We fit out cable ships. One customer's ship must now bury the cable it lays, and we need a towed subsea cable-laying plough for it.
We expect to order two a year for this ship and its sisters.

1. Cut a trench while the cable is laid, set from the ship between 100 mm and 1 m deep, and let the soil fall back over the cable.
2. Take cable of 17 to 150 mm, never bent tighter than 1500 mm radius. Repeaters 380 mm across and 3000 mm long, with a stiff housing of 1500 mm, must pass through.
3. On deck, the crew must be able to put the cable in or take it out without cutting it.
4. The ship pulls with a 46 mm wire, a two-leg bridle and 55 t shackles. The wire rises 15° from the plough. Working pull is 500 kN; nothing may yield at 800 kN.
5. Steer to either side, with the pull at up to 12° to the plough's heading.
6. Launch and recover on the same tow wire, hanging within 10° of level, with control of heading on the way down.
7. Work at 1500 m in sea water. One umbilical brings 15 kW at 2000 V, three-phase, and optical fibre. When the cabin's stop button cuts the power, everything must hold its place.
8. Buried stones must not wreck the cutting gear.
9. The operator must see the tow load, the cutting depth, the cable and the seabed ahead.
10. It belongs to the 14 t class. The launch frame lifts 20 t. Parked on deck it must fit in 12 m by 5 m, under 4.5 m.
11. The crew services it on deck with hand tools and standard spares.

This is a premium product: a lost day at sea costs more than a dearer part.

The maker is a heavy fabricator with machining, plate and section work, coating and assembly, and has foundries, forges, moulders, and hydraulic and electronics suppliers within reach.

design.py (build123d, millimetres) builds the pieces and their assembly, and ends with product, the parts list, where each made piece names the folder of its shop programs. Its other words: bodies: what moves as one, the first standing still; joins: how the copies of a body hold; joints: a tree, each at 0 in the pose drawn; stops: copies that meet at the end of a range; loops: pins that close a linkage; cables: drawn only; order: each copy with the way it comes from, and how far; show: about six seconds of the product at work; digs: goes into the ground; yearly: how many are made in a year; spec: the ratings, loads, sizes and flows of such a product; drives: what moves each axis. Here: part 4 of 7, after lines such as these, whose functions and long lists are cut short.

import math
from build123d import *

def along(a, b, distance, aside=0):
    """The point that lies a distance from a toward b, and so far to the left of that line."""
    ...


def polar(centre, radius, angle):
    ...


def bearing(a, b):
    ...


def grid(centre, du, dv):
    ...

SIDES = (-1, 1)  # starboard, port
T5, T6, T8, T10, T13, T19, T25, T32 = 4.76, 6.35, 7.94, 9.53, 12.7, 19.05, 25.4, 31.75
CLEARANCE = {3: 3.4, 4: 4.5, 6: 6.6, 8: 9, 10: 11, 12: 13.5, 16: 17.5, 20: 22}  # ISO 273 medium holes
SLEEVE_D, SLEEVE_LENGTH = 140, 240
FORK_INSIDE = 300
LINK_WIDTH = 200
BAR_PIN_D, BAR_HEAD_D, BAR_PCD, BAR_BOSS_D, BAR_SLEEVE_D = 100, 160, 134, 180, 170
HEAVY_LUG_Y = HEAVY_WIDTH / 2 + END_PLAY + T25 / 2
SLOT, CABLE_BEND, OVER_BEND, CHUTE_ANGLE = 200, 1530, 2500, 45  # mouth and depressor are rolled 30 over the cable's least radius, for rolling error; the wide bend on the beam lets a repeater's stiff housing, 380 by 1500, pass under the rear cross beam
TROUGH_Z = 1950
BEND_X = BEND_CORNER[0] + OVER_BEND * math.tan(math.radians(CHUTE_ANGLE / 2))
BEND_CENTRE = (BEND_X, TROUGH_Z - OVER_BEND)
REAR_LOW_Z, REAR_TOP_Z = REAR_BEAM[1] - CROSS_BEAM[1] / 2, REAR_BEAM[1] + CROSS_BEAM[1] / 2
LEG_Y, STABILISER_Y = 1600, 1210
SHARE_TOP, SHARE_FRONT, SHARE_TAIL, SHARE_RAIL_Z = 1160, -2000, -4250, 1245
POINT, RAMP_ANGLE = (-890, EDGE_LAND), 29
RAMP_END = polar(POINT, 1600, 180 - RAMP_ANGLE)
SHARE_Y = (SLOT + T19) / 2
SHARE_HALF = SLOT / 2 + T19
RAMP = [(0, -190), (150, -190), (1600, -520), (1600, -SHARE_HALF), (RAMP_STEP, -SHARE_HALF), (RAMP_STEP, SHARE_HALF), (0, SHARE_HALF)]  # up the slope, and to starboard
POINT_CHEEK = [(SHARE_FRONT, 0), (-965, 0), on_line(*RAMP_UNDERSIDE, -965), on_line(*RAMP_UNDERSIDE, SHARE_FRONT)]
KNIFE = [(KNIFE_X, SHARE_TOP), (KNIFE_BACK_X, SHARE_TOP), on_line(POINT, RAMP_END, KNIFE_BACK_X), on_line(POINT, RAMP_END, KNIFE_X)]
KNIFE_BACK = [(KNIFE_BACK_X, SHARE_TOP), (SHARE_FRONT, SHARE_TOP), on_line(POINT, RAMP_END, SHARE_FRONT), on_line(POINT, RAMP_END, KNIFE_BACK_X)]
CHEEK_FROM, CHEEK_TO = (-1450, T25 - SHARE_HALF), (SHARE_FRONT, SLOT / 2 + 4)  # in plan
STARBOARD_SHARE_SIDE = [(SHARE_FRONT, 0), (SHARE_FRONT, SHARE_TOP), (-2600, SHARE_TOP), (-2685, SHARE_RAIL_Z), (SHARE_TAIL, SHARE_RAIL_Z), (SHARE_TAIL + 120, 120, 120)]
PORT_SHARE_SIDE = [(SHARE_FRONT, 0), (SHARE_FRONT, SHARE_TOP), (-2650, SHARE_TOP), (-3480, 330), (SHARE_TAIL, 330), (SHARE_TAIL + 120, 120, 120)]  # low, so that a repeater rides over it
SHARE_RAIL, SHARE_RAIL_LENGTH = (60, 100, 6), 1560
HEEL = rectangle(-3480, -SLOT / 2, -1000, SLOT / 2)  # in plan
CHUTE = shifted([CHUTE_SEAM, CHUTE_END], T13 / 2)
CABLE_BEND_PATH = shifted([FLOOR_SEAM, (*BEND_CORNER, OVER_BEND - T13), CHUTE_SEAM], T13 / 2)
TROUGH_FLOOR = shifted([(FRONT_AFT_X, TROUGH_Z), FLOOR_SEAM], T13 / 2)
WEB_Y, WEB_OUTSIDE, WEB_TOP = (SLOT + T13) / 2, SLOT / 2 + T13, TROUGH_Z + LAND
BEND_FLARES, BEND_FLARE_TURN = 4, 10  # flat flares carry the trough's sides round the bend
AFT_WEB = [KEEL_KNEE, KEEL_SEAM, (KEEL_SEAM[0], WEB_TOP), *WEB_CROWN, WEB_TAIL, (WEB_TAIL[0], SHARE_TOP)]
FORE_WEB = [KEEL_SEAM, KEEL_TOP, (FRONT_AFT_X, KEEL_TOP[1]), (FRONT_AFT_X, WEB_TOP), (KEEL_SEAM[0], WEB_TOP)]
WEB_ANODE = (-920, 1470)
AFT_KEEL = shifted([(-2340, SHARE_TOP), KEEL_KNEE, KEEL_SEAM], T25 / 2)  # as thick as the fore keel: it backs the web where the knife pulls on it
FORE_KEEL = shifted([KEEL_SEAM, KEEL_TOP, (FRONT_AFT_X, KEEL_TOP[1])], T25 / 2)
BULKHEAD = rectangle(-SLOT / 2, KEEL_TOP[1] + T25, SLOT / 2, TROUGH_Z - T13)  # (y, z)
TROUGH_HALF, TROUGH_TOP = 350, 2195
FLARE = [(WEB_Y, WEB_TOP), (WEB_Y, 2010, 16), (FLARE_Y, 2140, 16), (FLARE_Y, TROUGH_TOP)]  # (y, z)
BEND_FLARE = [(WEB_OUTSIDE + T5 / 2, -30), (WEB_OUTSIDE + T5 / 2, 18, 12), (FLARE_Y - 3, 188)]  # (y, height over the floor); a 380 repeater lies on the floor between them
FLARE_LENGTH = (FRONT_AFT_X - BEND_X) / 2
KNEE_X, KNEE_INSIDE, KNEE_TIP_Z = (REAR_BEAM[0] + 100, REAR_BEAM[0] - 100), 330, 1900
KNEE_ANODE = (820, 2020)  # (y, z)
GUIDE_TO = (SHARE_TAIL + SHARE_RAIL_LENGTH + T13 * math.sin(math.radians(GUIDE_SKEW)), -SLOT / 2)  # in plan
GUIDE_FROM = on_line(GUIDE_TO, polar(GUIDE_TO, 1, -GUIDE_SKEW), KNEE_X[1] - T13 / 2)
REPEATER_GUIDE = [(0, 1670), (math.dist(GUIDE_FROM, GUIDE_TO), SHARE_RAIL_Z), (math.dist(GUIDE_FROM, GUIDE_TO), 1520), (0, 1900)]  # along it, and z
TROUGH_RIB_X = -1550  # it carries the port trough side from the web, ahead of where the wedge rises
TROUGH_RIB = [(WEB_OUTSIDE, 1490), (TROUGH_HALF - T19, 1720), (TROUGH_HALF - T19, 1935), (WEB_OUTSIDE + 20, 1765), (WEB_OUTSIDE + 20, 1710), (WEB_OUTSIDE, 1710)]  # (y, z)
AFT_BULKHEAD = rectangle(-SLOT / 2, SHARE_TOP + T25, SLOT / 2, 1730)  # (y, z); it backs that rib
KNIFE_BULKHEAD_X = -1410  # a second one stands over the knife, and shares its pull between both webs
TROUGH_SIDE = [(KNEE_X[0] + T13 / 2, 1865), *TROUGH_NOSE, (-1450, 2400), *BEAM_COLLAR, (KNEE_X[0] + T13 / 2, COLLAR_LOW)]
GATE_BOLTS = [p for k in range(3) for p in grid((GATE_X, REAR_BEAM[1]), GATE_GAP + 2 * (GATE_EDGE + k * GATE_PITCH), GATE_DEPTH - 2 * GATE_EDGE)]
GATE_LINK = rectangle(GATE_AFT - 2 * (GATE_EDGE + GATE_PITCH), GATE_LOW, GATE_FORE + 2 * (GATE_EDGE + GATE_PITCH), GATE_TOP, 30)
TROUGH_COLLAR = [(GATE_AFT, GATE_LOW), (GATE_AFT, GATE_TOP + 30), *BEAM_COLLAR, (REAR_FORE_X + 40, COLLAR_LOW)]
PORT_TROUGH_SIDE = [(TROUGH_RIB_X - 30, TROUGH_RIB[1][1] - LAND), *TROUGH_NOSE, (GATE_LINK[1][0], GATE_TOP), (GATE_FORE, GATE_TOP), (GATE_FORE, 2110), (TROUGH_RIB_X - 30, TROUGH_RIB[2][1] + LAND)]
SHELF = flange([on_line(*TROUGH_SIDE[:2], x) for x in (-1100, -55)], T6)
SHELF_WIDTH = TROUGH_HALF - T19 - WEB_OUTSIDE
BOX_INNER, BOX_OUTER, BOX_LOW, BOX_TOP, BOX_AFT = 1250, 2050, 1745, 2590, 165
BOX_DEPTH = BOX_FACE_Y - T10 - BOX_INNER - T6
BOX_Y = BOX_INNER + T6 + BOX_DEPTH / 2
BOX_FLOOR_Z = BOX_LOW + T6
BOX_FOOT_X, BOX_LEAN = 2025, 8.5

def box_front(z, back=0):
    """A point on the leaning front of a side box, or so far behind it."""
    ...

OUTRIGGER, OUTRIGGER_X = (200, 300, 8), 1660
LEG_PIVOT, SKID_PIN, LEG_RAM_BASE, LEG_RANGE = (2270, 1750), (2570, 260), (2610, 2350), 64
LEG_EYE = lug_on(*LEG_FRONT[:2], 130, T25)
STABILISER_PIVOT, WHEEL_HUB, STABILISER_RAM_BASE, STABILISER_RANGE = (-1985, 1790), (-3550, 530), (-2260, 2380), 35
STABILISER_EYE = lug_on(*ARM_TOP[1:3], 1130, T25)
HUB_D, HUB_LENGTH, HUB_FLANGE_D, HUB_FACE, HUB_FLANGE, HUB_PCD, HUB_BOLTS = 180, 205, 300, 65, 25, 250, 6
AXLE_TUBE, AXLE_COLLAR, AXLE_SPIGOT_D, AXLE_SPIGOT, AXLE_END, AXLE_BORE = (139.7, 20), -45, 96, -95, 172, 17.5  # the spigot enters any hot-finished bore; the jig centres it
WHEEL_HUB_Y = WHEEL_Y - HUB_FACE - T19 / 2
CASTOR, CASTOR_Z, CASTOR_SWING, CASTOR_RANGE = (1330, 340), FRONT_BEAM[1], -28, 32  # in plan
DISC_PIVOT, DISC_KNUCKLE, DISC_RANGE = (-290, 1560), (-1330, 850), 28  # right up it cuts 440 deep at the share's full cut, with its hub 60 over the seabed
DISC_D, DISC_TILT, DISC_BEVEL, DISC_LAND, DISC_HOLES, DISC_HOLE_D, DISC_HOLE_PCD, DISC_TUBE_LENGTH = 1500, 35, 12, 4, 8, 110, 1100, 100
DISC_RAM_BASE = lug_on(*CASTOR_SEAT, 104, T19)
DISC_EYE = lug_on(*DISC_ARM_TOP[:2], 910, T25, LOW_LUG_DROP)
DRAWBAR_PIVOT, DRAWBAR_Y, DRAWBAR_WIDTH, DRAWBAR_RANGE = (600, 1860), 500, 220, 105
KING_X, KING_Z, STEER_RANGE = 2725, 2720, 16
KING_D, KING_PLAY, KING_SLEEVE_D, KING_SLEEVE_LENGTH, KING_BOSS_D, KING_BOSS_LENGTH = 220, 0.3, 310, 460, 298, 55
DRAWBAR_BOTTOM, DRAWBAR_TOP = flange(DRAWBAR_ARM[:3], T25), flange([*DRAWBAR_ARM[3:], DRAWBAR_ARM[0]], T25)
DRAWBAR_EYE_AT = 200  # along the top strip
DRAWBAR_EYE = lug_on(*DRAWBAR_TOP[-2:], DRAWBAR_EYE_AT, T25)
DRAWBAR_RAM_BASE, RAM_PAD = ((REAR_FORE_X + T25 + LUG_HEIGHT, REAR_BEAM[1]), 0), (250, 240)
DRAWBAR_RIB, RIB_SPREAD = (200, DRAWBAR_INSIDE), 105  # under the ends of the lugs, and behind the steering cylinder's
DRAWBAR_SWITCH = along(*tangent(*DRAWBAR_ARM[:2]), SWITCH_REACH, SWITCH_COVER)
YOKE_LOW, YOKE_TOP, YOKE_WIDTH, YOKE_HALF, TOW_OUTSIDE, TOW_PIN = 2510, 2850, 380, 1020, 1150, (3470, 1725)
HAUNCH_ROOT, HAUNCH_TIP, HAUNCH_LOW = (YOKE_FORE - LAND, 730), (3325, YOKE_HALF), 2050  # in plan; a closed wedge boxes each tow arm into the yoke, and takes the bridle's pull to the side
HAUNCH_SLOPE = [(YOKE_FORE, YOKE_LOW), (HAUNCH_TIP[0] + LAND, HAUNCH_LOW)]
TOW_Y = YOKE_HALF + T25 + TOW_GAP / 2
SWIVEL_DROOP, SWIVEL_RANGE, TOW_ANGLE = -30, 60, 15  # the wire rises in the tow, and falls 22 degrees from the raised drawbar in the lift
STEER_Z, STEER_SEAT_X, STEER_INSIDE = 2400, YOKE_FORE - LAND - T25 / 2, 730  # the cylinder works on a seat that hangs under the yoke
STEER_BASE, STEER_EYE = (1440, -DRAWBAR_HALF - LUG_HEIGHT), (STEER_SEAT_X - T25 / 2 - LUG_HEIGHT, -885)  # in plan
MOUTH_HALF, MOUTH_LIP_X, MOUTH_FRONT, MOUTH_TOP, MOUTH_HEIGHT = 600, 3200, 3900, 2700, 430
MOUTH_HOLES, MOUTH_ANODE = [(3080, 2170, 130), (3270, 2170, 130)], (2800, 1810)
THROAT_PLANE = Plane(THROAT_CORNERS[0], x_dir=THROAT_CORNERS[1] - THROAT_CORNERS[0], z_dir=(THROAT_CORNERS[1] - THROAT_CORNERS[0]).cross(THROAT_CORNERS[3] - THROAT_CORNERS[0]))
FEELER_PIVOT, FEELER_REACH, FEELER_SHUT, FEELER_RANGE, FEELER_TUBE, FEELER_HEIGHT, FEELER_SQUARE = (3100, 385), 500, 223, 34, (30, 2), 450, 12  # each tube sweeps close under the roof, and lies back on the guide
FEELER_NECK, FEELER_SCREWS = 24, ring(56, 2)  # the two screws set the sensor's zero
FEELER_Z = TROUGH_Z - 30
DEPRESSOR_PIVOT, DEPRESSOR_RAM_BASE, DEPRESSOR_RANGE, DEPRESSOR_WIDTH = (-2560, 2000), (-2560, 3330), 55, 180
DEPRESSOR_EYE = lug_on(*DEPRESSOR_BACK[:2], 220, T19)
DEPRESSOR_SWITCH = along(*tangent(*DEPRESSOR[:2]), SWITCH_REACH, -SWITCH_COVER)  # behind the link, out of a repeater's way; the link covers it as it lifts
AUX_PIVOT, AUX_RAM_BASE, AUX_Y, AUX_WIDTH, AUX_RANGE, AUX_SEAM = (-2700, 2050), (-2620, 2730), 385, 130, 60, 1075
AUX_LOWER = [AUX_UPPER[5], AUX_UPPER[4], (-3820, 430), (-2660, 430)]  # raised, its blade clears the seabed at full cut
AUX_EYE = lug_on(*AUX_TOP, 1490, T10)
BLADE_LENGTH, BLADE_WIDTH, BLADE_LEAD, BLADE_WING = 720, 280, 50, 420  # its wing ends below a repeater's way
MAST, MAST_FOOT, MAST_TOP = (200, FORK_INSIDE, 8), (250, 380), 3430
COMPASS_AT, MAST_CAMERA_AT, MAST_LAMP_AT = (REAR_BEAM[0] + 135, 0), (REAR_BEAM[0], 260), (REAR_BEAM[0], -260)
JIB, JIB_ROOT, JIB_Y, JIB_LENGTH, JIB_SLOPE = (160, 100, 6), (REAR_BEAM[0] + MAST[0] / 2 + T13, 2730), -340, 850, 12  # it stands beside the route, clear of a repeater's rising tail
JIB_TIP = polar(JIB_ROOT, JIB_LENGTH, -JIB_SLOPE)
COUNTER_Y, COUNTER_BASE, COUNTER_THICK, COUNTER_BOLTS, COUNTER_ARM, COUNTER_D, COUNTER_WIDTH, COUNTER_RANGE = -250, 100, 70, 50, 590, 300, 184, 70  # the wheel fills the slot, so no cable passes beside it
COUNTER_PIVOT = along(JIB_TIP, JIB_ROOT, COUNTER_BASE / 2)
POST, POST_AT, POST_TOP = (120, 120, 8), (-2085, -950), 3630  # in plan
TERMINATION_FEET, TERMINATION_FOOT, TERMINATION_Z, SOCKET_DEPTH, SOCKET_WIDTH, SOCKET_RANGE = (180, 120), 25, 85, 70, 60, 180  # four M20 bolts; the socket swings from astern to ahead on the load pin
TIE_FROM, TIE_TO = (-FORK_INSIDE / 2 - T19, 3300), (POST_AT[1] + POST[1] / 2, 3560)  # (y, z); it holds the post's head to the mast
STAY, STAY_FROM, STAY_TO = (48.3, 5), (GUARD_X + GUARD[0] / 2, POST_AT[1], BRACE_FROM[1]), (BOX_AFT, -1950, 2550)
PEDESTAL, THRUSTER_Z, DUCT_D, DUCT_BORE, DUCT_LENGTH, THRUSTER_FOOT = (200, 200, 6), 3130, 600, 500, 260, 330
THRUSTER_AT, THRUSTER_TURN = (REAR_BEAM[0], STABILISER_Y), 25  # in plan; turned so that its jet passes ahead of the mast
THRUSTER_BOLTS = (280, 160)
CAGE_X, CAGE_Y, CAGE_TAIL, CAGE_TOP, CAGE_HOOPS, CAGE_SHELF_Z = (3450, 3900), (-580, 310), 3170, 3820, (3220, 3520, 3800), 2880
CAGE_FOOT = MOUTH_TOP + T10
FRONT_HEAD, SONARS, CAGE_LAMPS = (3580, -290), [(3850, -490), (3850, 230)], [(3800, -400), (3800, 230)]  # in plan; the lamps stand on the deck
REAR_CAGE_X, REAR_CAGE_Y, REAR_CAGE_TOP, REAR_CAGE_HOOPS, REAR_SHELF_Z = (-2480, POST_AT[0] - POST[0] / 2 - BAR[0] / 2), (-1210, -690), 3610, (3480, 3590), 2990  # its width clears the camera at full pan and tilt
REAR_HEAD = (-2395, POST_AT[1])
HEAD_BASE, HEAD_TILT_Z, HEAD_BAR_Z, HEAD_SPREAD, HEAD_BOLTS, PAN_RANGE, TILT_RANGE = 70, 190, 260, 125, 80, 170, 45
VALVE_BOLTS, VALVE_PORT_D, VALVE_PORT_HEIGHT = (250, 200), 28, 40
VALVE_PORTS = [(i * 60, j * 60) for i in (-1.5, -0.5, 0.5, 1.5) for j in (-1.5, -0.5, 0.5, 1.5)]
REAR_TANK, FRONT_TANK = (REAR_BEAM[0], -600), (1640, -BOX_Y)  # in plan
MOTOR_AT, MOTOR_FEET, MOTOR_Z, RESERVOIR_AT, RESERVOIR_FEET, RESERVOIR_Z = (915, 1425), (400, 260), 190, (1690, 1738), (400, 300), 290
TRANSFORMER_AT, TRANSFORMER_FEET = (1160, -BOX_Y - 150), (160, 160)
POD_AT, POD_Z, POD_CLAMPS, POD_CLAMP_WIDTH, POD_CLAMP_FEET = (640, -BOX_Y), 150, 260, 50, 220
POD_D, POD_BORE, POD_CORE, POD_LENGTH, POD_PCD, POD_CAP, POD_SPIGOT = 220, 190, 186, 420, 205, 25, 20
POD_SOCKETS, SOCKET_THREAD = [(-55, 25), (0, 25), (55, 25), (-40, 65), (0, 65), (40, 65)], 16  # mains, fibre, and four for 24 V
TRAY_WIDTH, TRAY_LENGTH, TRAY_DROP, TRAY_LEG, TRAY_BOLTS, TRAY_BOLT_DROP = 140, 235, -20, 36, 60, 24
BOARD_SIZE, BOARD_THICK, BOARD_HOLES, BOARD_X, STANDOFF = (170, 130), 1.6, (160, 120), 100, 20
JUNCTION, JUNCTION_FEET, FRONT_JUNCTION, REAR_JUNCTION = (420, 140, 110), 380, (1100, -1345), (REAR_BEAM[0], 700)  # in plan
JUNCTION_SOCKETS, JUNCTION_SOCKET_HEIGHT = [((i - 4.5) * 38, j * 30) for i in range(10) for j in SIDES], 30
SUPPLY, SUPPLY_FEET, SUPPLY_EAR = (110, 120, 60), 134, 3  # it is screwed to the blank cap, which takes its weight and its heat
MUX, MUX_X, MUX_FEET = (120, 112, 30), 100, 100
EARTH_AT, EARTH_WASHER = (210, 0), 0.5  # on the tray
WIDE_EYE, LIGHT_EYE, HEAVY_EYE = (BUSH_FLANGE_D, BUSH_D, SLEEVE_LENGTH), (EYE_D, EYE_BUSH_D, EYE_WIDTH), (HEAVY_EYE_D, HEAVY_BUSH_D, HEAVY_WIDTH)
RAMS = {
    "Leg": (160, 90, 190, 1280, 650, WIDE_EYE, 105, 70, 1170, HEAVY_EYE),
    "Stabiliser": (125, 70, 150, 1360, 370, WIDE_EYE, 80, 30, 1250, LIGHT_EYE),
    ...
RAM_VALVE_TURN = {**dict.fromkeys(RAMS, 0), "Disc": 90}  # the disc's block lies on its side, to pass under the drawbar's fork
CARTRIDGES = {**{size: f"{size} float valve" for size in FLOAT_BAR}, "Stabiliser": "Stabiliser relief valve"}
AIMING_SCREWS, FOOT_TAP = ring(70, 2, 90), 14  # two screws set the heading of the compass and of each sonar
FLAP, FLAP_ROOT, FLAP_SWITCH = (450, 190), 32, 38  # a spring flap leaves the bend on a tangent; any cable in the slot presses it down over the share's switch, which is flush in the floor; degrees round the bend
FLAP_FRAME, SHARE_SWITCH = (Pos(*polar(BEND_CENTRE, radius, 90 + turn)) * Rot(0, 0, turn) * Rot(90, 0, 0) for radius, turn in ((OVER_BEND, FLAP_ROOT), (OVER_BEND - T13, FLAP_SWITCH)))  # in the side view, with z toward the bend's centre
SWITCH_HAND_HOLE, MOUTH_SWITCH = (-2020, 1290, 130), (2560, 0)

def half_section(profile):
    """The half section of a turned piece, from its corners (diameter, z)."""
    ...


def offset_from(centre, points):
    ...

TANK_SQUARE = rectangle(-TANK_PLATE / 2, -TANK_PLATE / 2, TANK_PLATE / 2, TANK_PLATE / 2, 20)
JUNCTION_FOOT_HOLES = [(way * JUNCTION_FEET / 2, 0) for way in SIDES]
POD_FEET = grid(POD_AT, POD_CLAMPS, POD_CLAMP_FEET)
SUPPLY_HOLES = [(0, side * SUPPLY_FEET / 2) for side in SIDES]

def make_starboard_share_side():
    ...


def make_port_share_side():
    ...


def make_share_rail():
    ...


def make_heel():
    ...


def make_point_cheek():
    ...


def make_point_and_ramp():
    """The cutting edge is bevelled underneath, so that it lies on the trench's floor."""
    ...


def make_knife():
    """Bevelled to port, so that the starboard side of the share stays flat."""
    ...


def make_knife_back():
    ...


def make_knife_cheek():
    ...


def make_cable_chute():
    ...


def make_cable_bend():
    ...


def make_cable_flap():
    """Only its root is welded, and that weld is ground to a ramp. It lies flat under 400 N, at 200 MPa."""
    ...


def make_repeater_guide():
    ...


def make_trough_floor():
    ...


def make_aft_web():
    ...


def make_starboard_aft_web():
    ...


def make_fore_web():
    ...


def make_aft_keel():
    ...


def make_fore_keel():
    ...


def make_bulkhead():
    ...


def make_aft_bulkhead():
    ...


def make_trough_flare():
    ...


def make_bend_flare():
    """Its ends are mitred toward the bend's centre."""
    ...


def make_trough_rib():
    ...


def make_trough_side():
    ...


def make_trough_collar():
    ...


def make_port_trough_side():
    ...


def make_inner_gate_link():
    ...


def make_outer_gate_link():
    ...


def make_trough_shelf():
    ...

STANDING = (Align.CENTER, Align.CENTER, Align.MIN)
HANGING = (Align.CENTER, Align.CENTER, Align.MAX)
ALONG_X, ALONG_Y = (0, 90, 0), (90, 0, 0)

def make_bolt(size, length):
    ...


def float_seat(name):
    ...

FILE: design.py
def make_feeler_sensor():
    """An angle sensor with a return spring, a plain neck and two tapped holes in its face."""
    with BuildPart() as part:
        revolve(half_section([(16.1, -T10), (FEELER_NECK, -T10), (FEELER_NECK, 0), (80, 0), (80, 100), (70, 105), (0, 105), (0, 61), (30.1, 61), (30.1, 49.9), (16.1, 49.9)]), Axis.Z)
        with Locations(*FEELER_SCREWS):
            Cylinder(6 / 2, FOOT_TAP, align=STANDING, mode=Mode.SUBTRACT)
    return part.part


def make_feeler_shaft():
    seat = FEELER_Z + T10 / 2 - TROUGH_Z
    with BuildPart() as part:
        revolve(half_section([(0, seat - 24), (10, seat - 24), (10, seat), (16, seat), (16, 50), (30, 50), (30, 60.9), (0, 60.9)]), Axis.Z)
        with Locations((0, 0, seat)):
            Box(FEELER_SQUARE, FEELER_SQUARE, T10 - 1, align=HANGING)
    return part.part


def make_counter_base():
    """The arm's axis is z; the seat faces +x."""
    with BuildPart() as part:
        Box(COUNTER_BASE, 80, COUNTER_THICK)
        Hole(15.05)
        with Locations(*[(COUNTER_BASE / 2, side * COUNTER_BOLTS / 2, 0) for side in SIDES]):
            Cylinder(12 / 2, 48, rotation=ALONG_X, mode=Mode.SUBTRACT)
    return part.part


def make_counter_arm():
    """One arm beside the route, with the wheel on an overhung axle."""
    with BuildPart() as part:
        with BuildSketch(Plane.XY.offset(-COUNTER_THICK / 2 - 0.1)):
            SlotCenterPoint((COUNTER_ARM / 2, 0), (0, 0), 54)
        extrude(amount=-14)
        Cylinder(15, COUNTER_THICK + 2)
        with Locations((0, 0, COUNTER_THICK / 2 + 0.1)):
            Cylinder(22, 3, align=STANDING)
        with Locations((COUNTER_ARM, 0, -COUNTER_THICK / 2 - 1)):
            Cylinder(20, -COUNTER_Y - (COUNTER_THICK + COUNTER_WIDTH) / 2 - 1.1, align=HANGING)
        with Locations((COUNTER_ARM, 0, COUNTER_Y)):
            Cylinder(15, COUNTER_WIDTH + 2)
        with Locations((COUNTER_ARM, 0, COUNTER_Y - COUNTER_WIDTH / 2 - 0.1)):
            Cylinder(20, 3, align=HANGING)
    return part.part


def make_counter_wheel():
    with BuildPart() as part:
        Cylinder(COUNTER_D / 2, COUNTER_WIDTH)
        chamfer(part.edges().filter_by(GeomType.CIRCLE), 5)
        Hole(15.05)
    return part.part


def make_thruster_duct():
    """The duct with its foot, struts and hydraulic motor; the shaft lies along y."""
    with BuildPart() as part:
        with Locations((0, 0, -THRUSTER_FOOT)):
            Box(THRUSTER_BOLTS[0] + 50, THRUSTER_BOLTS[1] + 50, 30, align=STANDING)
            Box(120, 160, 60, align=STANDING)
            with Locations(*grid((0, 0), *THRUSTER_BOLTS)):
                Cylinder(12 / 2, 24, align=STANDING, mode=Mode.SUBTRACT)
        revolve(Rot(-90, 0, 0) * half_section([(DUCT_D - 30, -DUCT_LENGTH / 2), (DUCT_D, 20 - DUCT_LENGTH / 2), (DUCT_D, DUCT_LENGTH / 2 - 20), (DUCT_D - 30, DUCT_LENGTH / 2), (DUCT_BORE, 60), (DUCT_BORE, -60)]), Axis.Y)
        with Locations(Location((0, -95, 0), ALONG_Y)):
            with PolarLocations(DUCT_D / 4 - 5, 3, 90):
                Box(DUCT_D / 2 - 10, 14, 50)
        revolve(Rot(-90, 0, 0) * half_section([(0, -260), (110, -260), (140, -230), (140, -50), (40, -50), (40, 50.1), (56, 50.1), (56, 60), (0, 60)]), Axis.Y)
    return part.part


def make_thruster_propeller():
    with BuildPart() as part:
        Cylinder(55, 99.8)
        with PolarLocations(145, 4):
            Box(190, 130, 8, rotation=(25, 0, 0))
        Cylinder(DUCT_BORE / 2 - 5, 100, mode=Mode.INTERSECT)
        Hole(20.05)
    return part.part


def tapped_feet(places):
    """M12 holes up into a bought unit's feet."""
    with BuildPart() as holes:
        with Locations(*places):
            Cylinder(12 / 2, 24, align=STANDING)
    return holes.part


def make_power_pack():
    """The oil-filled motor, with both gear pumps on its aft end."""
    with BuildPart() as part:
        with GridLocations(MOTOR_FEET[0], 0, 2, 1):
            Box(60, MOTOR_FEET[1] + 50, 80, align=STANDING)
        add(tapped_feet(grid((0, 0), *MOTOR_FEET)), mode=Mode.SUBTRACT)
        revolve(Pos(0, 0, MOTOR_Z) * Rot(0, 90, 0) * half_section([(0, -360), (110, -360), (110, -300), (180, -300), (180, -270), (310, -270), (310, 380), (280, 410), (160, 410), (160, 470), (0, 470)]), Axis((0, 0, MOTOR_Z), (1, 0, 0)))
        with Locations((0, 0, MOTOR_Z + 140)):
            Box(400, 140, 70, align=STANDING)
    return part.part


def make_reservoir():
    with BuildPart() as part:
        with GridLocations(RESERVOIR_FEET[0], 0, 2, 1):
            Box(60, RESERVOIR_FEET[1] + 50, 130, align=STANDING)
        add(tapped_feet(grid((0, 0), *RESERVOIR_FEET)), mode=Mode.SUBTRACT)
        revolve(Pos(0, 0, RESERVOIR_Z) * Rot(0, 90, 0) * half_section([(0, -330), (440, -330), (520, -290), (520, 290), (440, 330), (0, 330)]), Axis((0, 0, RESERVOIR_Z), (1, 0, 0)))
    return part.part


def make_transformer():
    with BuildPart() as part:
        Box(TRANSFORMER_FEET[0] + 50, TRANSFORMER_FEET[1] + 50, 30, align=STANDING)
        Cylinder(90, 300, align=STANDING)
        add(tapped_feet(grid((0, 0), *TRANSFORMER_FEET)), mode=Mode.SUBTRACT)
    return part.part


def make_umbilical_termination():
    """A fork with the load pin, and a rest for the socket at each end of its swing."""
    with BuildPart() as part:
        Box(TERMINATION_FEET[0] + 50, TERMINATION_FEET[1] + 50, TERMINATION_FOOT, align=STANDING)
        with Locations(*[(*p, TERMINATION_FOOT) for p in grid((0, 0), *TERMINATION_FEET)]):
            Hole(CLEARANCE[20] / 2)
        with GridLocations(0, SOCKET_WIDTH + 20.2, 1, 2):
            Box(100, 20, TERMINATION_Z, align=STANDING)
            with Locations((0, 0, TERMINATION_Z)):
                Cylinder(50, 20, rotation=ALONG_Y)
        with GridLocations(TERMINATION_FEET[0], 0, 2, 1):
            Box(40, SOCKET_WIDTH, TERMINATION_Z - SOCKET_DEPTH / 2, align=STANDING)
        with Locations((0, 0, TERMINATION_Z)):
            Cylinder(20, SOCKET_WIDTH + 20, rotation=ALONG_Y)
    return part.part


def make_umbilical_socket():
    """It holds the armour; its rubber tail eases the umbilical to either side."""
    with BuildPart() as part:
        with BuildSketch(Plane.XZ):
            Circle(SOCKET_DEPTH / 2)
            Rectangle(130, SOCKET_DEPTH, align=(Align.MAX, Align.CENTER))
            Circle(20.05, mode=Mode.SUBTRACT)
        extrude(amount=SOCKET_WIDTH / 2, both=True)
        revolve(Rot(0, 90, 0) * half_section([(0, -240), (44, -240), (SOCKET_DEPTH, -130), (0, -130)]), Axis.X)
    return part.part


def make_valve_pack():
    """It hangs under the lid; its ports stand up through the lid, sealed on its face."""
    with BuildPart() as part:
        Box(VALVE_BOLTS[0] + 40, VALVE_BOLTS[1] + 40, 60, align=HANGING)
        Box(100, 280, 400, align=HANGING)
        with Locations(*[(0, 0, -120 - 75 * k) for k in range(4)]):
            with GridLocations(0, 140, 1, 2):
                Cylinder(26, 290, rotation=ALONG_X)
        with Locations(*VALVE_PORTS):
            Cylinder(VALVE_PORT_D / 2, VALVE_PORT_HEIGHT, align=STANDING)
        with Locations(*grid((0, 0), *VALVE_BOLTS)):
            Cylinder(10 / 2, 20, align=HANGING, mode=Mode.SUBTRACT)
    return part.part


def make_junction_box():
    with BuildPart() as part:
        Box(*JUNCTION, align=STANDING)
        fillet(part.edges().filter_by(Axis.Z), 15)
        with Locations(*[(*p, JUNCTION[2]) for p in JUNCTION_SOCKETS]):
            Cylinder(11, JUNCTION_SOCKET_HEIGHT, align=STANDING)
        add(tapped_feet(JUNCTION_FOOT_HOLES), mode=Mode.SUBTRACT)
    return part.part


def make_pod_clamp():
    with BuildPart() as part:
        Box(POD_CLAMP_WIDTH, POD_CLAMP_FEET + 40, POD_Z, align=STANDING)
        with Locations((0, 0, POD_Z)):
            Cylinder(POD_D / 2 + 20, POD_CLAMP_WIDTH, rotation=ALONG_X)
            Cylinder(POD_D / 2, POD_CLAMP_WIDTH, rotation=ALONG_X, mode=Mode.SUBTRACT)
        add(tapped_feet([(0, side * POD_CLAMP_FEET / 2) for side in SIDES]), mode=Mode.SUBTRACT)
    return part.part


def make_pod_socket(diameter):
    with BuildPart() as part:
        with BuildSketch():
            RegularPolygon(12, 6, major_radius=False)
        extrude(amount=12)
        Cylinder(diameter / 2, 40, align=STANDING)
        Cylinder(SOCKET_THREAD / 2, 20, align=HANGING)
    return part.part


def make_power_supply():
    with BuildPart() as part:
        Box(*SUPPLY, align=STANDING)
        Box(SUPPLY[0] / 2, SUPPLY_FEET + 12, SUPPLY_EAR, align=STANDING)
        with Locations(*SUPPLY_HOLES):
            Hole(CLEARANCE[4] / 2)
    return part.part


def make_module(size, feet):
    """A potted electronic unit with two tapped holes underneath."""
    with BuildPart() as part:
        Box(*size, align=STANDING)
        with GridLocations(0, feet, 1, 2):
            Cylinder(4 / 2, 10, align=STANDING, mode=Mode.SUBTRACT)
    return part.part


TAPER_ROLLER_BEARING_BORE = 80  # bore
TAPER_ROLLER_BEARING_OD = 140  # outside diameter
TAPER_ROLLER_BEARING_T = 28.25  # width in all, back to back
TAPER_ROLLER_BEARING_B = 26  # width of the inner ring
TAPER_ROLLER_BEARING_CW = 22  # width of the outer ring
TAPER_ROLLER_BEARING_RI = 2.5  # inner ring: corner radius at the back, smallest
TAPER_ROLLER_BEARING_RO = 2.0  # outer ring: corner radius at the back, smallest
TAPER_ROLLER_BEARING_ROLLER = 14.1  # roller diameter, middle
TAPER_ROLLER_BEARING_N = 21  # rollers
TAPER_ROLLER_BEARING_ANGLE = 15.996  # outer raceway from the axis
TAPER_ROLLER_BEARING_LEAN = 14.195  # roller axis from the shaft's axis
TAPER_ROLLER_BEARING_APEX = -202.961  # height where the cones meet
TAPER_ROLLER_BEARING_S = 224.28  # from there to the roller's middle


def make_taper_roller_bearing_outer_ring():
    slope = math.tan(math.radians(TAPER_ROLLER_BEARING_ANGLE))
    with BuildPart() as ring:
        Cylinder(TAPER_ROLLER_BEARING_OD / 2, TAPER_ROLLER_BEARING_CW, align=(Align.CENTER, Align.CENTER, Align.MIN))
        fillet(ring.edges().filter_by(GeomType.CIRCLE).sort_by(Axis.Z)[0], TAPER_ROLLER_BEARING_RO)
        Cone(0.04 - TAPER_ROLLER_BEARING_APEX * slope, 0.04 + (TAPER_ROLLER_BEARING_CW - TAPER_ROLLER_BEARING_APEX) * slope, TAPER_ROLLER_BEARING_CW, align=(Align.CENTER, Align.CENTER, Align.MIN), mode=Mode.SUBTRACT)
    return ring.part


def make_taper_roller_bearing_inner_ring():
    half = math.radians(TAPER_ROLLER_BEARING_ANGLE - TAPER_ROLLER_BEARING_LEAN)  # the roller's own taper
    slope = math.tan(math.radians(TAPER_ROLLER_BEARING_LEAN) - half)
    long = 0.68 * TAPER_ROLLER_BEARING_B
    low, high = TAPER_ROLLER_BEARING_T - 0.87 * TAPER_ROLLER_BEARING_B, TAPER_ROLLER_BEARING_T - 0.19 * TAPER_ROLLER_BEARING_B  # the raceway lies between two ribs
    r_low, r_high = (low - TAPER_ROLLER_BEARING_APEX) * slope + 0.05, (high - TAPER_ROLLER_BEARING_APEX) * slope + 0.05
    cage = (TAPER_ROLLER_BEARING_BORE + TAPER_ROLLER_BEARING_OD) / 4 + 0.2 * TAPER_ROLLER_BEARING_ROLLER
    flare = 0.41 * TAPER_ROLLER_BEARING_B * math.tan(math.radians(TAPER_ROLLER_BEARING_LEAN))
    with BuildPart() as ring:
        with Locations((0, 0, (low + high) / 2)):
            Cone(cage - flare, cage + flare, 0.82 * TAPER_ROLLER_BEARING_B)
            Cone(cage - flare - 0.12 * TAPER_ROLLER_BEARING_ROLLER, cage + flare - 0.12 * TAPER_ROLLER_BEARING_ROLLER, 0.82 * TAPER_ROLLER_BEARING_B, mode=Mode.SUBTRACT)
        with Locations(*[Rot(0, 0, 360 * k / TAPER_ROLLER_BEARING_N) * Pos(0, 0, TAPER_ROLLER_BEARING_APEX) * Rot(0, TAPER_ROLLER_BEARING_LEAN, 0) * Pos(0, 0, TAPER_ROLLER_BEARING_S) for k in range(TAPER_ROLLER_BEARING_N)]):
            Cone((TAPER_ROLLER_BEARING_S - long / 2) * math.tan(half), (TAPER_ROLLER_BEARING_S + long / 2) * math.tan(half), long)
        with BuildSketch(Plane.XZ):
            Polygon((TAPER_ROLLER_BEARING_BORE / 2, TAPER_ROLLER_BEARING_T - TAPER_ROLLER_BEARING_B), (r_low + 0.12 * TAPER_ROLLER_BEARING_ROLLER, TAPER_ROLLER_BEARING_T - TAPER_ROLLER_BEARING_B), (r_low + 0.12 * TAPER_ROLLER_BEARING_ROLLER, low), (r_low, low), (r_high, high),
                    (r_high + 0.35 * TAPER_ROLLER_BEARING_ROLLER, high), (r_high + 0.35 * TAPER_ROLLER_BEARING_ROLLER, TAPER_ROLLER_BEARING_T), (TAPER_ROLLER_BEARING_BORE / 2, TAPER_ROLLER_BEARING_T), align=None)
        revolve(axis=Axis.Z)
        fillet(ring.edges().filter_by(GeomType.CIRCLE).group_by(Axis.Z)[-1].sort_by(SortBy.RADIUS)[0], TAPER_ROLLER_BEARING_RI)
    return ring.part


GREASE_NIPPLE_D = 10  # thread, major diameter
GREASE_NIPPLE_DEEP = 5.5  # length of the thread
GREASE_NIPPLE_AF = 11  # hexagon, across flats
GREASE_NIPPLE_BODY = 3  # height of the hexagon
GREASE_NIPPLE_ANGLE = 0  # the head's lean from the thread's axis
GREASE_NIPPLE_Z = 3  # height at which the head's axis leaves the thread's
GREASE_NIPPLE_OUT = 0  # along the head's axis to its foot
GREASE_NIPPLE_HEAD = 6.5  # diameter of the head's bead, which the coupler grips


def make_grease_nipple_nipple():
    lean = math.radians(GREASE_NIPPLE_ANGLE)
    along = (math.sin(lean), 0, math.cos(lean))
    with BuildPart() as nipple:
        Cylinder(GREASE_NIPPLE_D / 2, GREASE_NIPPLE_DEEP, align=(Align.CENTER, Align.CENTER, Align.MAX))
        chamfer(nipple.edges().group_by(Axis.Z)[0], 0.6)
        with BuildSketch():
            RegularPolygon(GREASE_NIPPLE_AF / 2, 6, major_radius=False, rotation=30)  # a flat faces +x
        extrude(amount=GREASE_NIPPLE_BODY)
        with BuildSketch(Plane(origin=(0, 0, GREASE_NIPPLE_Z), x_dir=(along[2], 0, -along[0]), z_dir=(0, -1, 0))):  # half the head
            f = GREASE_NIPPLE_OUT
            Polygon((0, 0), (3, 0), (3, f), (2.45, f + 1.4), (2.45, f + 2.8), (GREASE_NIPPLE_HEAD / 2, f + 3.8), (GREASE_NIPPLE_HEAD / 2, f + 4.9), (1.6, f + 7.5), (0, f + 7.5), align=None)
        revolve(axis=Axis((0, 0, GREASE_NIPPLE_Z), along))
        with Locations(Plane(origin=(0, 0, GREASE_NIPPLE_Z), x_dir=(along[2], 0, -along[0]), z_dir=along).offset(GREASE_NIPPLE_OUT + 7.5)):
            Cylinder(1, 1, mode=Mode.SUBTRACT)
            with Locations((0, 0, -0.9)):
                Sphere(0.9)  # the ball that closes it
        with Locations((0, 0, -GREASE_NIPPLE_DEEP)):
            Cylinder(1.25, GREASE_NIPPLE_DEEP + GREASE_NIPPLE_Z, align=(Align.CENTER, Align.CENTER, Align.MIN), mode=Mode.SUBTRACT)
    return nipple.part


HEXAGON_STANDOFF_MALE_M = 3  # both threads, major diameter
HEXAGON_STANDOFF_MALE_PITCH = 0.5  # thread pitch
HEXAGON_STANDOFF_MALE_L = 20  # length of the hexagon, the height that it gives
HEXAGON_STANDOFF_MALE_STUD = 6  # stud length
HEXAGON_STANDOFF_MALE_AF = 5.5  # width across flats
HEXAGON_STANDOFF_MALE_DEPTH = 6  # female thread depth


def make_hexagon_standoff_male_standoff():
    up, down = (Align.CENTER, Align.CENTER, Align.MIN), (Align.CENTER, Align.CENTER, Align.MAX)
    with BuildPart() as standoff:
        Cylinder(0.59 * HEXAGON_STANDOFF_MALE_AF, HEXAGON_STANDOFF_MALE_L, align=up)
        chamfer(standoff.edges().filter_by(GeomType.CIRCLE), 0.08 * HEXAGON_STANDOFF_MALE_AF)  # turned ends, which cut the hexagon's corners
        with BuildSketch():
            RegularPolygon(HEXAGON_STANDOFF_MALE_AF / 2, 6, major_radius=False, rotation=30)
        extrude(amount=HEXAGON_STANDOFF_MALE_L, mode=Mode.INTERSECT)
        with Locations((0, 0, HEXAGON_STANDOFF_MALE_L)):
            Cylinder(HEXAGON_STANDOFF_MALE_M / 2, HEXAGON_STANDOFF_MALE_DEPTH, align=down, mode=Mode.SUBTRACT)  # female thread, at its major diameter
        Cylinder(HEXAGON_STANDOFF_MALE_M / 2 - 0.65 * HEXAGON_STANDOFF_MALE_PITCH, 1.5 * HEXAGON_STANDOFF_MALE_PITCH, align=down)  # undercut
        with Locations((0, 0, -1.5 * HEXAGON_STANDOFF_MALE_PITCH)):
            Cylinder(HEXAGON_STANDOFF_MALE_M / 2, HEXAGON_STANDOFF_MALE_STUD - 1.5 * HEXAGON_STANDOFF_MALE_PITCH, align=down)  # stud
        chamfer(standoff.edges().group_by(Axis.Z)[0], 0.6 * HEXAGON_STANDOFF_MALE_PITCH)
    return standoff.part


# Places
UP, DOWN, AHEAD, ASTERN, PORT, STARBOARD = (0, 0, 1), (0, 0, -1), (1, 0, 0), (-1, 0, 0), (0, 1, 0), (0, -1, 0)
FLIP = Rot(180, 0, 0)
NAMED_SIDES = list(zip(SIDES, ("starboard", "port")))


def xyz(point, y=0):
    return point[0], y, point[1]


def heading(angle):
    return xyz(polar((0, 0), 1, angle))


def frame(origin, z_dir, x_dir):
    return Plane(origin=origin, z_dir=z_dir, x_dir=x_dir).location


def upright(corners, y=0):
    """For a plate or strip that is drawn in the side view."""
    return Pos(xyz(corners[0], y)) * Rot(90, 0, 0)


def level(corners, z, side=1, y=0):
    """For one that is drawn in plan; side -1 turns it over to starboard."""
    return Pos(corners[0][0], side * corners[0][1] + y, z) * Rot(90 - 90 * side, 0, 0)


def across(corners, x, side=1):
    """For one that is drawn in (y, z)."""
    return frame((x, side * corners[0][0], corners[0][1]), (side, 0, 0), (0, side, 0))


def skewed(a, b, z, aside, side=1):
    """For an upright plate that runs from a toward b in plan, so far to the left of that line."""
    x, y = along(a, b, 0, aside)
    return Pos(x, side * y, z) * Rot(0, 0, side * bearing(a, b)) * Rot(90, 0, 0)


def athwart(point, y, side=1, angle=0):
    """For a round piece or a length whose axis runs toward that side."""
    return frame(xyz(point, y), (0, side, 0), heading(angle))


def spanning(a, b, y):
    """For a length from a to b in the side view; its own x lies to the right of that way."""
    return frame(xyz(a, y), heading(bearing(a, b)), heading(bearing(a, b) - 90))


def pair(centre, half):
    """Across the plough: starboard inner, starboard outer, port inner, port outer."""
    return [side * (centre + way * half) for side in SIDES for way in SIDES]


def eye(lug, y, head):
    """For a pin in two lugs: z runs to its head, and y away from the lugs' seat."""
    return athwart(lug[0], y, head, lug[1] + 90 * head)


def sided(side, *points):
    return [(x, side * y, z) for x, y, z in points]


def way_of(place, direction=UP):
    return tuple(round(v, 6) for v in (place * Pos(direction)).position - place.position)


def point_of(place, point=(0, 0, 0)):
    return tuple((place * Pos(point)).position)


CASTOR_FRAME = Pos(*CASTOR) * Rot(0, 0, CASTOR_SWING)
# Each pin's z runs to its head; a sleeve's grease nipple lies along x
PIVOTS = {
    **{f"{name} leg": athwart(LEG_PIVOT, side * LEG_Y, side, 50) for side, name in NAMED_SIDES},
    **{f"{name} skid": athwart(SKID_PIN, side * LEG_Y, side, -140) for side, name in NAMED_SIDES},
    **{f"{name} stabiliser": athwart(STABILISER_PIVOT, side * STABILISER_Y, side, 20) for side, name in NAMED_SIDES},
    "depressor": athwart(DEPRESSOR_PIVOT, 0, -1, 90),
    "auxiliary share": athwart(AUX_PIVOT, AUX_Y, 1, 80),
    "castor": CASTOR_FRAME * frame((0, 0, CASTOR_Z), DOWN, PORT),
    "disc lift": CASTOR_FRAME * athwart(DISC_PIVOT, 0, 1, -10),
}
PINS = {
    **PIVOTS,
    **{f"{name} leg ram": athwart(LEG_RAM_BASE, side * LEG_Y, side) for side, name in NAMED_SIDES},
    **{f"{name} stabiliser ram": athwart(STABILISER_RAM_BASE, side * STABILISER_Y, side) for side, name in NAMED_SIDES},
    "depressor ram": athwart(DEPRESSOR_RAM_BASE, 0, -1),
    "auxiliary share ram": athwart(AUX_RAM_BASE, AUX_Y, 1),
}
BAR_PINS = {f"{name} drawbar": athwart(DRAWBAR_PIVOT, side * DRAWBAR_Y, side, 170) for side, name in NAMED_SIDES}
EYES = {
    **{f"{name} stabiliser rod": eye(STABILISER_EYE, side * STABILISER_Y, side) for side, name in NAMED_SIDES},
    "disc lift ram": CASTOR_FRAME * eye(DISC_RAM_BASE, 0, 1),
    "depressor rod": eye(DEPRESSOR_EYE, 0, -1),
    "auxiliary share rod": eye(AUX_EYE, AUX_Y, 1),
    "disc lift rod": CASTOR_FRAME * eye(DISC_EYE, 0, 1),
}
HEAVY_EYES = {
    **{f"{name} leg rod": eye(LEG_EYE, side * LEG_Y, side) for side, name in NAMED_SIDES},
    **{f"{name} drawbar rod": eye(DRAWBAR_EYE, side * DRAWBAR_Y, side) for side, name in NAMED_SIDES},
    **{f"{name} drawbar ram": eye(DRAWBAR_RAM_BASE, side * DRAWBAR_Y, side) for side, name in NAMED_SIDES},
    "steering rod": frame((*STEER_EYE, STEER_Z), DOWN, STARBOARD),
    "steering ram": frame((*STEER_BASE, STEER_Z), UP, ASTERN),
}
ALL_PINS = {**PINS, **BAR_PINS, **EYES, **HEAVY_EYES}
LOAD_PINS = [athwart(TOW_PIN, side * TOW_Y, side) for side in SIDES]
# Each cylinder: its size, the body that it stands on, and the way that its valve block faces
CYLINDERS = {
    **{f"{name} leg": ("Leg", "chassis", ASTERN) for _, name in NAMED_SIDES},
    **{f"{name} stabiliser": ("Stabiliser", "chassis", ASTERN) for _, name in NAMED_SIDES},
    **{f"{name} drawbar": ("Drawbar", "chassis", UP) for _, name in NAMED_SIDES},
    "steering": ("Steering", "drawbar", STARBOARD),
    "disc lift": ("Disc", "castor", UP),
    "depressor": ("Depressor", "chassis", ASTERN),
    "auxiliary share": ("Auxiliary share", "chassis", UP),
}


def worked(ram):
    """The axis that a cylinder works; the drawbar has two cylinders."""
    return "drawbar" if ram.endswith("drawbar") else ram


def ram_ends(axis):
    return ALL_PINS[f"{axis} ram"], ALL_PINS[f"{axis} rod"]


def ram_out(axis):
    """How far the rod stands out of its shut place."""
    base, rod = ram_ends(axis)
    return (rod.position - base.position).length - RAMS[CYLINDERS[axis][0]][3]


def barrel_place(axis):
    base, rod = ram_ends(axis)
    way = (rod.position - base.position).normalized()
    block = way.cross(Vector(way_of(base)))
    return frame(base.position, block * math.copysign(1, block.dot(Vector(CYLINDERS[axis][2]))), way)


def barrels(size):
    return [barrel_place(axis) for axis in CYLINDERS if CYLINDERS[axis][0] == size]


def rods(size):
    return [barrel_place(axis) * Pos(ram_out(axis)) for axis in CYLINDERS if CYLINDERS[axis][0] == size]


FLOAT_VALVES = {axis: barrel_place(axis) * Rot(RAM_VALVE_TURN[size], 0, 0) * float_seat(size) for axis, (size, *_) in CYLINDERS.items() if size in CARTRIDGES}
DISC_TUBE = CASTOR_FRAME * Pos(xyz(DISC_KNUCKLE, LINK_WIDTH / 2)) * Rot(-90 - DISC_TILT, 0, 0) * Rot(0, 0, 90)
HUBS = {**{f"{name} wheel": athwart(WHEEL_HUB, side * WHEEL_HUB_Y, side, 15) for side, name in NAMED_SIDES}, "disc": DISC_TUBE * Pos(0, 0, DISC_TUBE_LENGTH - AXLE_COLLAR) * Rot(0, 0, 180 / DISC_HOLES)}
WHEELS = [HUBS[f"{name} wheel"] * Pos(0, 0, HUB_FACE + T19 / 2) for _, name in NAMED_SIDES]
DRAWBAR_RIBS = [*[frame(xyz(along(*DRAWBAR_TOP[-2:], DRAWBAR_EYE_AT + way * RIB_SPREAD, (T25 + DRAWBAR_RIB[0]) / 2), side * DRAWBAR_Y), heading(DRAWBAR_EYE[1] + 90), heading(DRAWBAR_EYE[1] + 180))
                  for side in SIDES for way in SIDES], *[Pos(STEER_BASE[0], -DRAWBAR_Y, STEER_Z + way * HEAVY_LUG_Y) for way in SIDES]]
KING = Pos(KING_X, 0, KING_Z)
NIPPLES = {
    **{name: place * Pos(SLEEVE_D / 2) * Rot(0, 90, 0) for name, place in PIVOTS.items()},
    **{f"{axis} ram": barrel_place(axis) * Pos(-WIDE_EYE[0] / 2) * Rot(0, -90, 0) for axis in CYLINDERS if f"{axis} ram" in PINS},
    **{name: place * Pos(BAR_SLEEVE_D / 2) * Rot(0, 90, 0) for name, place in BAR_PINS.items()},
    "steering": KING * Pos(KING_SLEEVE_D / 2) * Rot(0, 90, 0),
}
TOW_LINKS = [upright([TOW_PIN], side * TOW_Y) * Rot(0, 0, SWIVEL_DROOP) for side in SIDES]
BEND_FLARE_PLACES = [frame(xyz(polar(BEND_CENTRE, OVER_BEND + BEND_FLARE[0][1], 90 + turn), side * BEND_FLARE[0][0]), heading(turn + 90 - 90 * side), (0, side, 0))
                     for side in SIDES for turn in [(k + 0.5) * BEND_FLARE_TURN for k in range(BEND_FLARES)]]
THROAT_RAMPS = [frame(*sided(side, THROAT_PLANE.origin + THROAT_PLANE.z_dir * T6 / 2, THROAT_PLANE.z_dir * side, THROAT_PLANE.x_dir)) for side in SIDES]
TIE_PLACE = frame((POST_AT[0], *TIE_FROM), (0, *polar((0, 0), 1, bearing(TIE_FROM, TIE_TO))), (0, *polar((0, 0), 1, bearing(TIE_FROM, TIE_TO) - 90)))
TERMINATION = Pos(*POST_AT, POST_TOP + T19)
RAMP_PLACE = frame(xyz(along(POINT, RAMP_END, 0, T25 / 2), -RAMP[0][1]), heading(90 - RAMP_ANGLE), heading(180 - RAMP_ANGLE))
CHEEK_PLACE = skewed(CHEEK_FROM, CHEEK_TO, SHARE_TOP, -T13 / 2)
HAUNCH_WEBS = [skewed(HAUNCH_ROOT, HAUNCH_TIP, YOKE_TOP - T25, -T13 / 2, side) for side in SIDES]
HAUNCH_SOLES = [frame(xyz(along(*HAUNCH_SLOPE, 0, -T19 / 2), side * YOKE_HALF), heading(bearing(*HAUNCH_SLOPE) + 90 * side), heading(bearing(*HAUNCH_SLOPE))) for side in SIDES]
BLADE_ANGLE = bearing(AUX_LOWER[3], AUX_LOWER[0])
BLADE_PLACE = frame(xyz(along(AUX_LOWER[3], AUX_LOWER[0], -BLADE_LEAD, -T19 / 2), AUX_Y + (AUX_WIDTH - BLADE_WIDTH) / 2), heading(BLADE_ANGLE - 90), heading(BLADE_ANGLE))
STAY_WAY = (Vector(STAY_TO) - Vector(STAY_FROM)).normalized()
STAY_PLACE = frame(STAY_FROM, STAY_WAY, Vector(AHEAD) - STAY_WAY * STAY_WAY.X)

BOX_FRONTS = [frame(xyz(polar(box_front(BOX_LOW), T10 / 2, 180 - BOX_LEAN), side * (BOX_Y + BOX_DEPTH / 2)), heading(-BOX_LEAN + 90 - 90 * side), heading(90 - BOX_LEAN)) for side in SIDES]
JIB_END_PLACE = frame(xyz(JIB_TIP, JIB_Y), heading(-JIB_SLOPE), PORT)
COUNTER = upright([COUNTER_PIVOT], COUNTER_Y)
FEELERS = [Pos(FEELER_PIVOT[0], side * FEELER_PIVOT[1], TROUGH_Z) * Rot(0, 0, side * FEELER_SHUT) for side in SIDES]
HEADS = {"front camera": Pos(*FRONT_HEAD, CAGE_SHELF_Z + T10), "rear camera": Pos(*REAR_HEAD, REAR_SHELF_Z + T10) * Rot(0, 0, 180)}
CAMERAS = [*[head * Pos(0, -HEAD_SPREAD, HEAD_BAR_Z) for head in HEADS.values()], Pos(*MAST_CAMERA_AT, MAST_TOP + T10)]
LAMPS = [*[head * Pos(0, HEAD_SPREAD, HEAD_BAR_Z) for head in HEADS.values()], Pos(*MAST_LAMP_AT, MAST_TOP + T10), *[Pos(*p, CAGE_FOOT) for p in CAGE_LAMPS]]
THRUSTER = Pos(*THRUSTER_AT, THRUSTER_Z) * Rot(0, 0, THRUSTER_TURN)
SONAR_PLACES, COMPASS = [Pos(*p, CAGE_SHELF_Z + T10) for p in SONARS], Pos(*COMPASS_AT, MAST_TOP + T10)
TANKS = [Pos(*FRONT_TANK, BOX_FLOOR_Z), Pos(*REAR_TANK, REAR_TOP_Z + T10)]
JUNCTIONS = [Pos(*FRONT_JUNCTION, BOX_FLOOR_Z), Pos(*REAR_JUNCTION, REAR_TOP_Z + T10)]
TANK_CORNER = Pos(*TANK_SQUARE[0][:2])
POD = frame((POD_AT[0] - POD_LENGTH / 2, POD_AT[1], BOX_FLOOR_Z + POD_Z), AHEAD, PORT)
POD_CAPS = [POD * FLIP, POD * Pos(0, 0, POD_LENGTH)]
TRAY_PLACE = POD_CAPS[1] * frame((0, TRAY_DROP, -POD_SPIGOT - TRAY_LENGTH - T5 / 2), (-1, 0, 0), UP)
TRAY_TOP = TRAY_PLACE * Rot(-90, 0, 0) * Pos(0, 0, T5 / 2)
BOARDS = [TRAY_TOP * Pos(BOARD_X, 0, STANDOFF + k * (STANDOFF + BOARD_THICK)) for k in range(2)]
SUPPLY_PLACE, MUX_PLACE = POD * Pos(0, 0, POD_SPIGOT), TRAY_TOP * Pos(MUX_X, 0, -T5) * FLIP
EARTH = TRAY_TOP * Pos(*EARTH_AT)
BOX_FEET = [*POD_FEET, *grid(TRANSFORMER_AT, *TRANSFORMER_FEET), *grid(MOTOR_AT, *MOTOR_FEET), *grid(RESERVOIR_AT, *RESERVOIR_FEET), *offset_from(FRONT_JUNCTION, JUNCTION_FOOT_HOLES)]
ANODES = [*[frame((x + way * T13 / 2, side * KNEE_ANODE[0], KNEE_ANODE[1]), (way, 0, 0), UP) for side in SIDES for x, way in zip(KNEE_X, (1, -1))], *[athwart(MOUTH_ANODE, side * (MOUTH_HALF + T10), side) for side in SIDES],
          athwart(WEB_ANODE, -WEB_OUTSIDE, -1)]
FORK_SWITCHES = [athwart(DEPRESSOR_SWITCH, -FORK_INSIDE / 2 - T19, -1), athwart(DRAWBAR_SWITCH, -DRAWBAR_Y - FORK_INSIDE / 2 - T19, -1)]
FLUSH_SWITCHES = [upright([(0, 0)]) * SHARE_SWITCH, Pos(*MOUTH_SWITCH, TROUGH_Z - T10) * FLIP]


def copies(piece, places):
    return [place * piece for place in places]


def both_faces(places, z):
    """At each place: on the side of its z, then on the far side."""
    return [place * turn * Pos(0, 0, z) for place in places for turn in (Rot(), FLIP)]


def around(places, points, z):
    return [place * Pos(*p, z) for place in places for p in points]


def from_below(points, z):
    return [Pos(*p, z) * FLIP for p in points]


if __name__ == "__main__":
    assembly = Compound(children=[
        upright(STARBOARD_SHARE_SIDE, -SHARE_Y) * make_starboard_share_side(),  # Starboard share side-1
        upright(PORT_SHARE_SIDE, SHARE_Y) * make_port_share_side(),  # Port share side-1
        frame((SHARE_TAIL, -(SLOT + SHARE_RAIL[0]) / 2, SHARE_RAIL_Z + SHARE_RAIL[1] / 2), AHEAD, PORT) * make_share_rail(),  # Share rail-1
        level(HEEL, T19 / 2) * make_heel(),  # Heel-1
        *copies(make_point_cheek(), [upright(POINT_CHEEK, side * SHARE_Y) for side in SIDES]),  # Point cheek
        RAMP_PLACE * make_point_and_ramp(),  # Point and ramp-1
        upright(KNIFE, T25 / 2 - SHARE_HALF) * make_knife(),  # Knife-1
        upright(KNIFE_BACK, -SHARE_Y) * make_knife_back(),  # Knife back-1
        CHEEK_PLACE * make_knife_cheek(),  # Knife cheek-1
        upright(CHUTE) * make_cable_chute(),  # Cable chute-1
        upright(CABLE_BEND_PATH) * make_cable_bend(),  # Cable bend-1
        upright([(0, 0)]) * FLAP_FRAME * Pos(-FLAP[0] / 2, 0, -T5 / 2) * make_cable_flap(),  # Cable flap-1
        skewed(GUIDE_FROM, GUIDE_TO, REPEATER_GUIDE[0][1], T13 / 2) * make_repeater_guide(),  # Repeater guide-1
        upright(TROUGH_FLOOR) * make_trough_floor(),  # Trough floor-1
        upright(AFT_WEB, -WEB_Y) * make_starboard_aft_web(),  # Starboard aft web-1
        upright(AFT_WEB, WEB_Y) * make_aft_web(),  # Aft web-1
        *copies(make_fore_web(), [upright(FORE_WEB, side * WEB_Y) for side in SIDES]),  # Fore web
        upright(AFT_KEEL) * make_aft_keel(),  # Aft keel-1
        upright(FORE_KEEL) * make_fore_keel(),  # Fore keel-1
        *copies(make_bulkhead(), [across(BULKHEAD, OUTRIGGER_X + way * (OUTRIGGER[0] - OUTRIGGER[2]) / 2) for way in SIDES]),  # Bulkhead
        *copies(make_aft_bulkhead(), [across(AFT_BULKHEAD, x) for x in (TROUGH_RIB_X, KNIFE_BULKHEAD_X)]),  # Aft bulkhead
        *copies(make_trough_flare(), [across(FLARE, BEND_X + k * FLARE_LENGTH, side) for side in SIDES for k in (0.5, 1.5)]),  # Trough flare
        *copies(make_bend_flare(), BEND_FLARE_PLACES),  # Bend flare
        across(TROUGH_RIB, TROUGH_RIB_X) * make_trough_rib(),  # Trough rib-1
        upright(TROUGH_SIDE, T19 / 2 - TROUGH_HALF) * make_trough_side(),  # Trough side-1
        upright(PORT_TROUGH_SIDE, TROUGH_HALF - T19 / 2) * make_port_trough_side(),  # Port trough side-1
        upright(TROUGH_COLLAR, TROUGH_HALF - T19 / 2) * make_trough_collar(),  # Trough collar-1
        upright(GATE_LINK, TROUGH_HALF - 1.5 * T19) * make_inner_gate_link(),  # Inner gate link-1
        upright(GATE_LINK, TROUGH_HALF + T19 / 2) * make_outer_gate_link(),  # Outer gate link-1
        *copies(make_bolt(24, 60), [athwart(p, TROUGH_HALF - 2 * T19, -1) for p in GATE_BOLTS]),  # Gate bolt
        *copies(make_trough_shelf(), [upright(SHELF, side * (WEB_OUTSIDE + SHELF_WIDTH / 2)) for side in SIDES]),  # Trough shelf
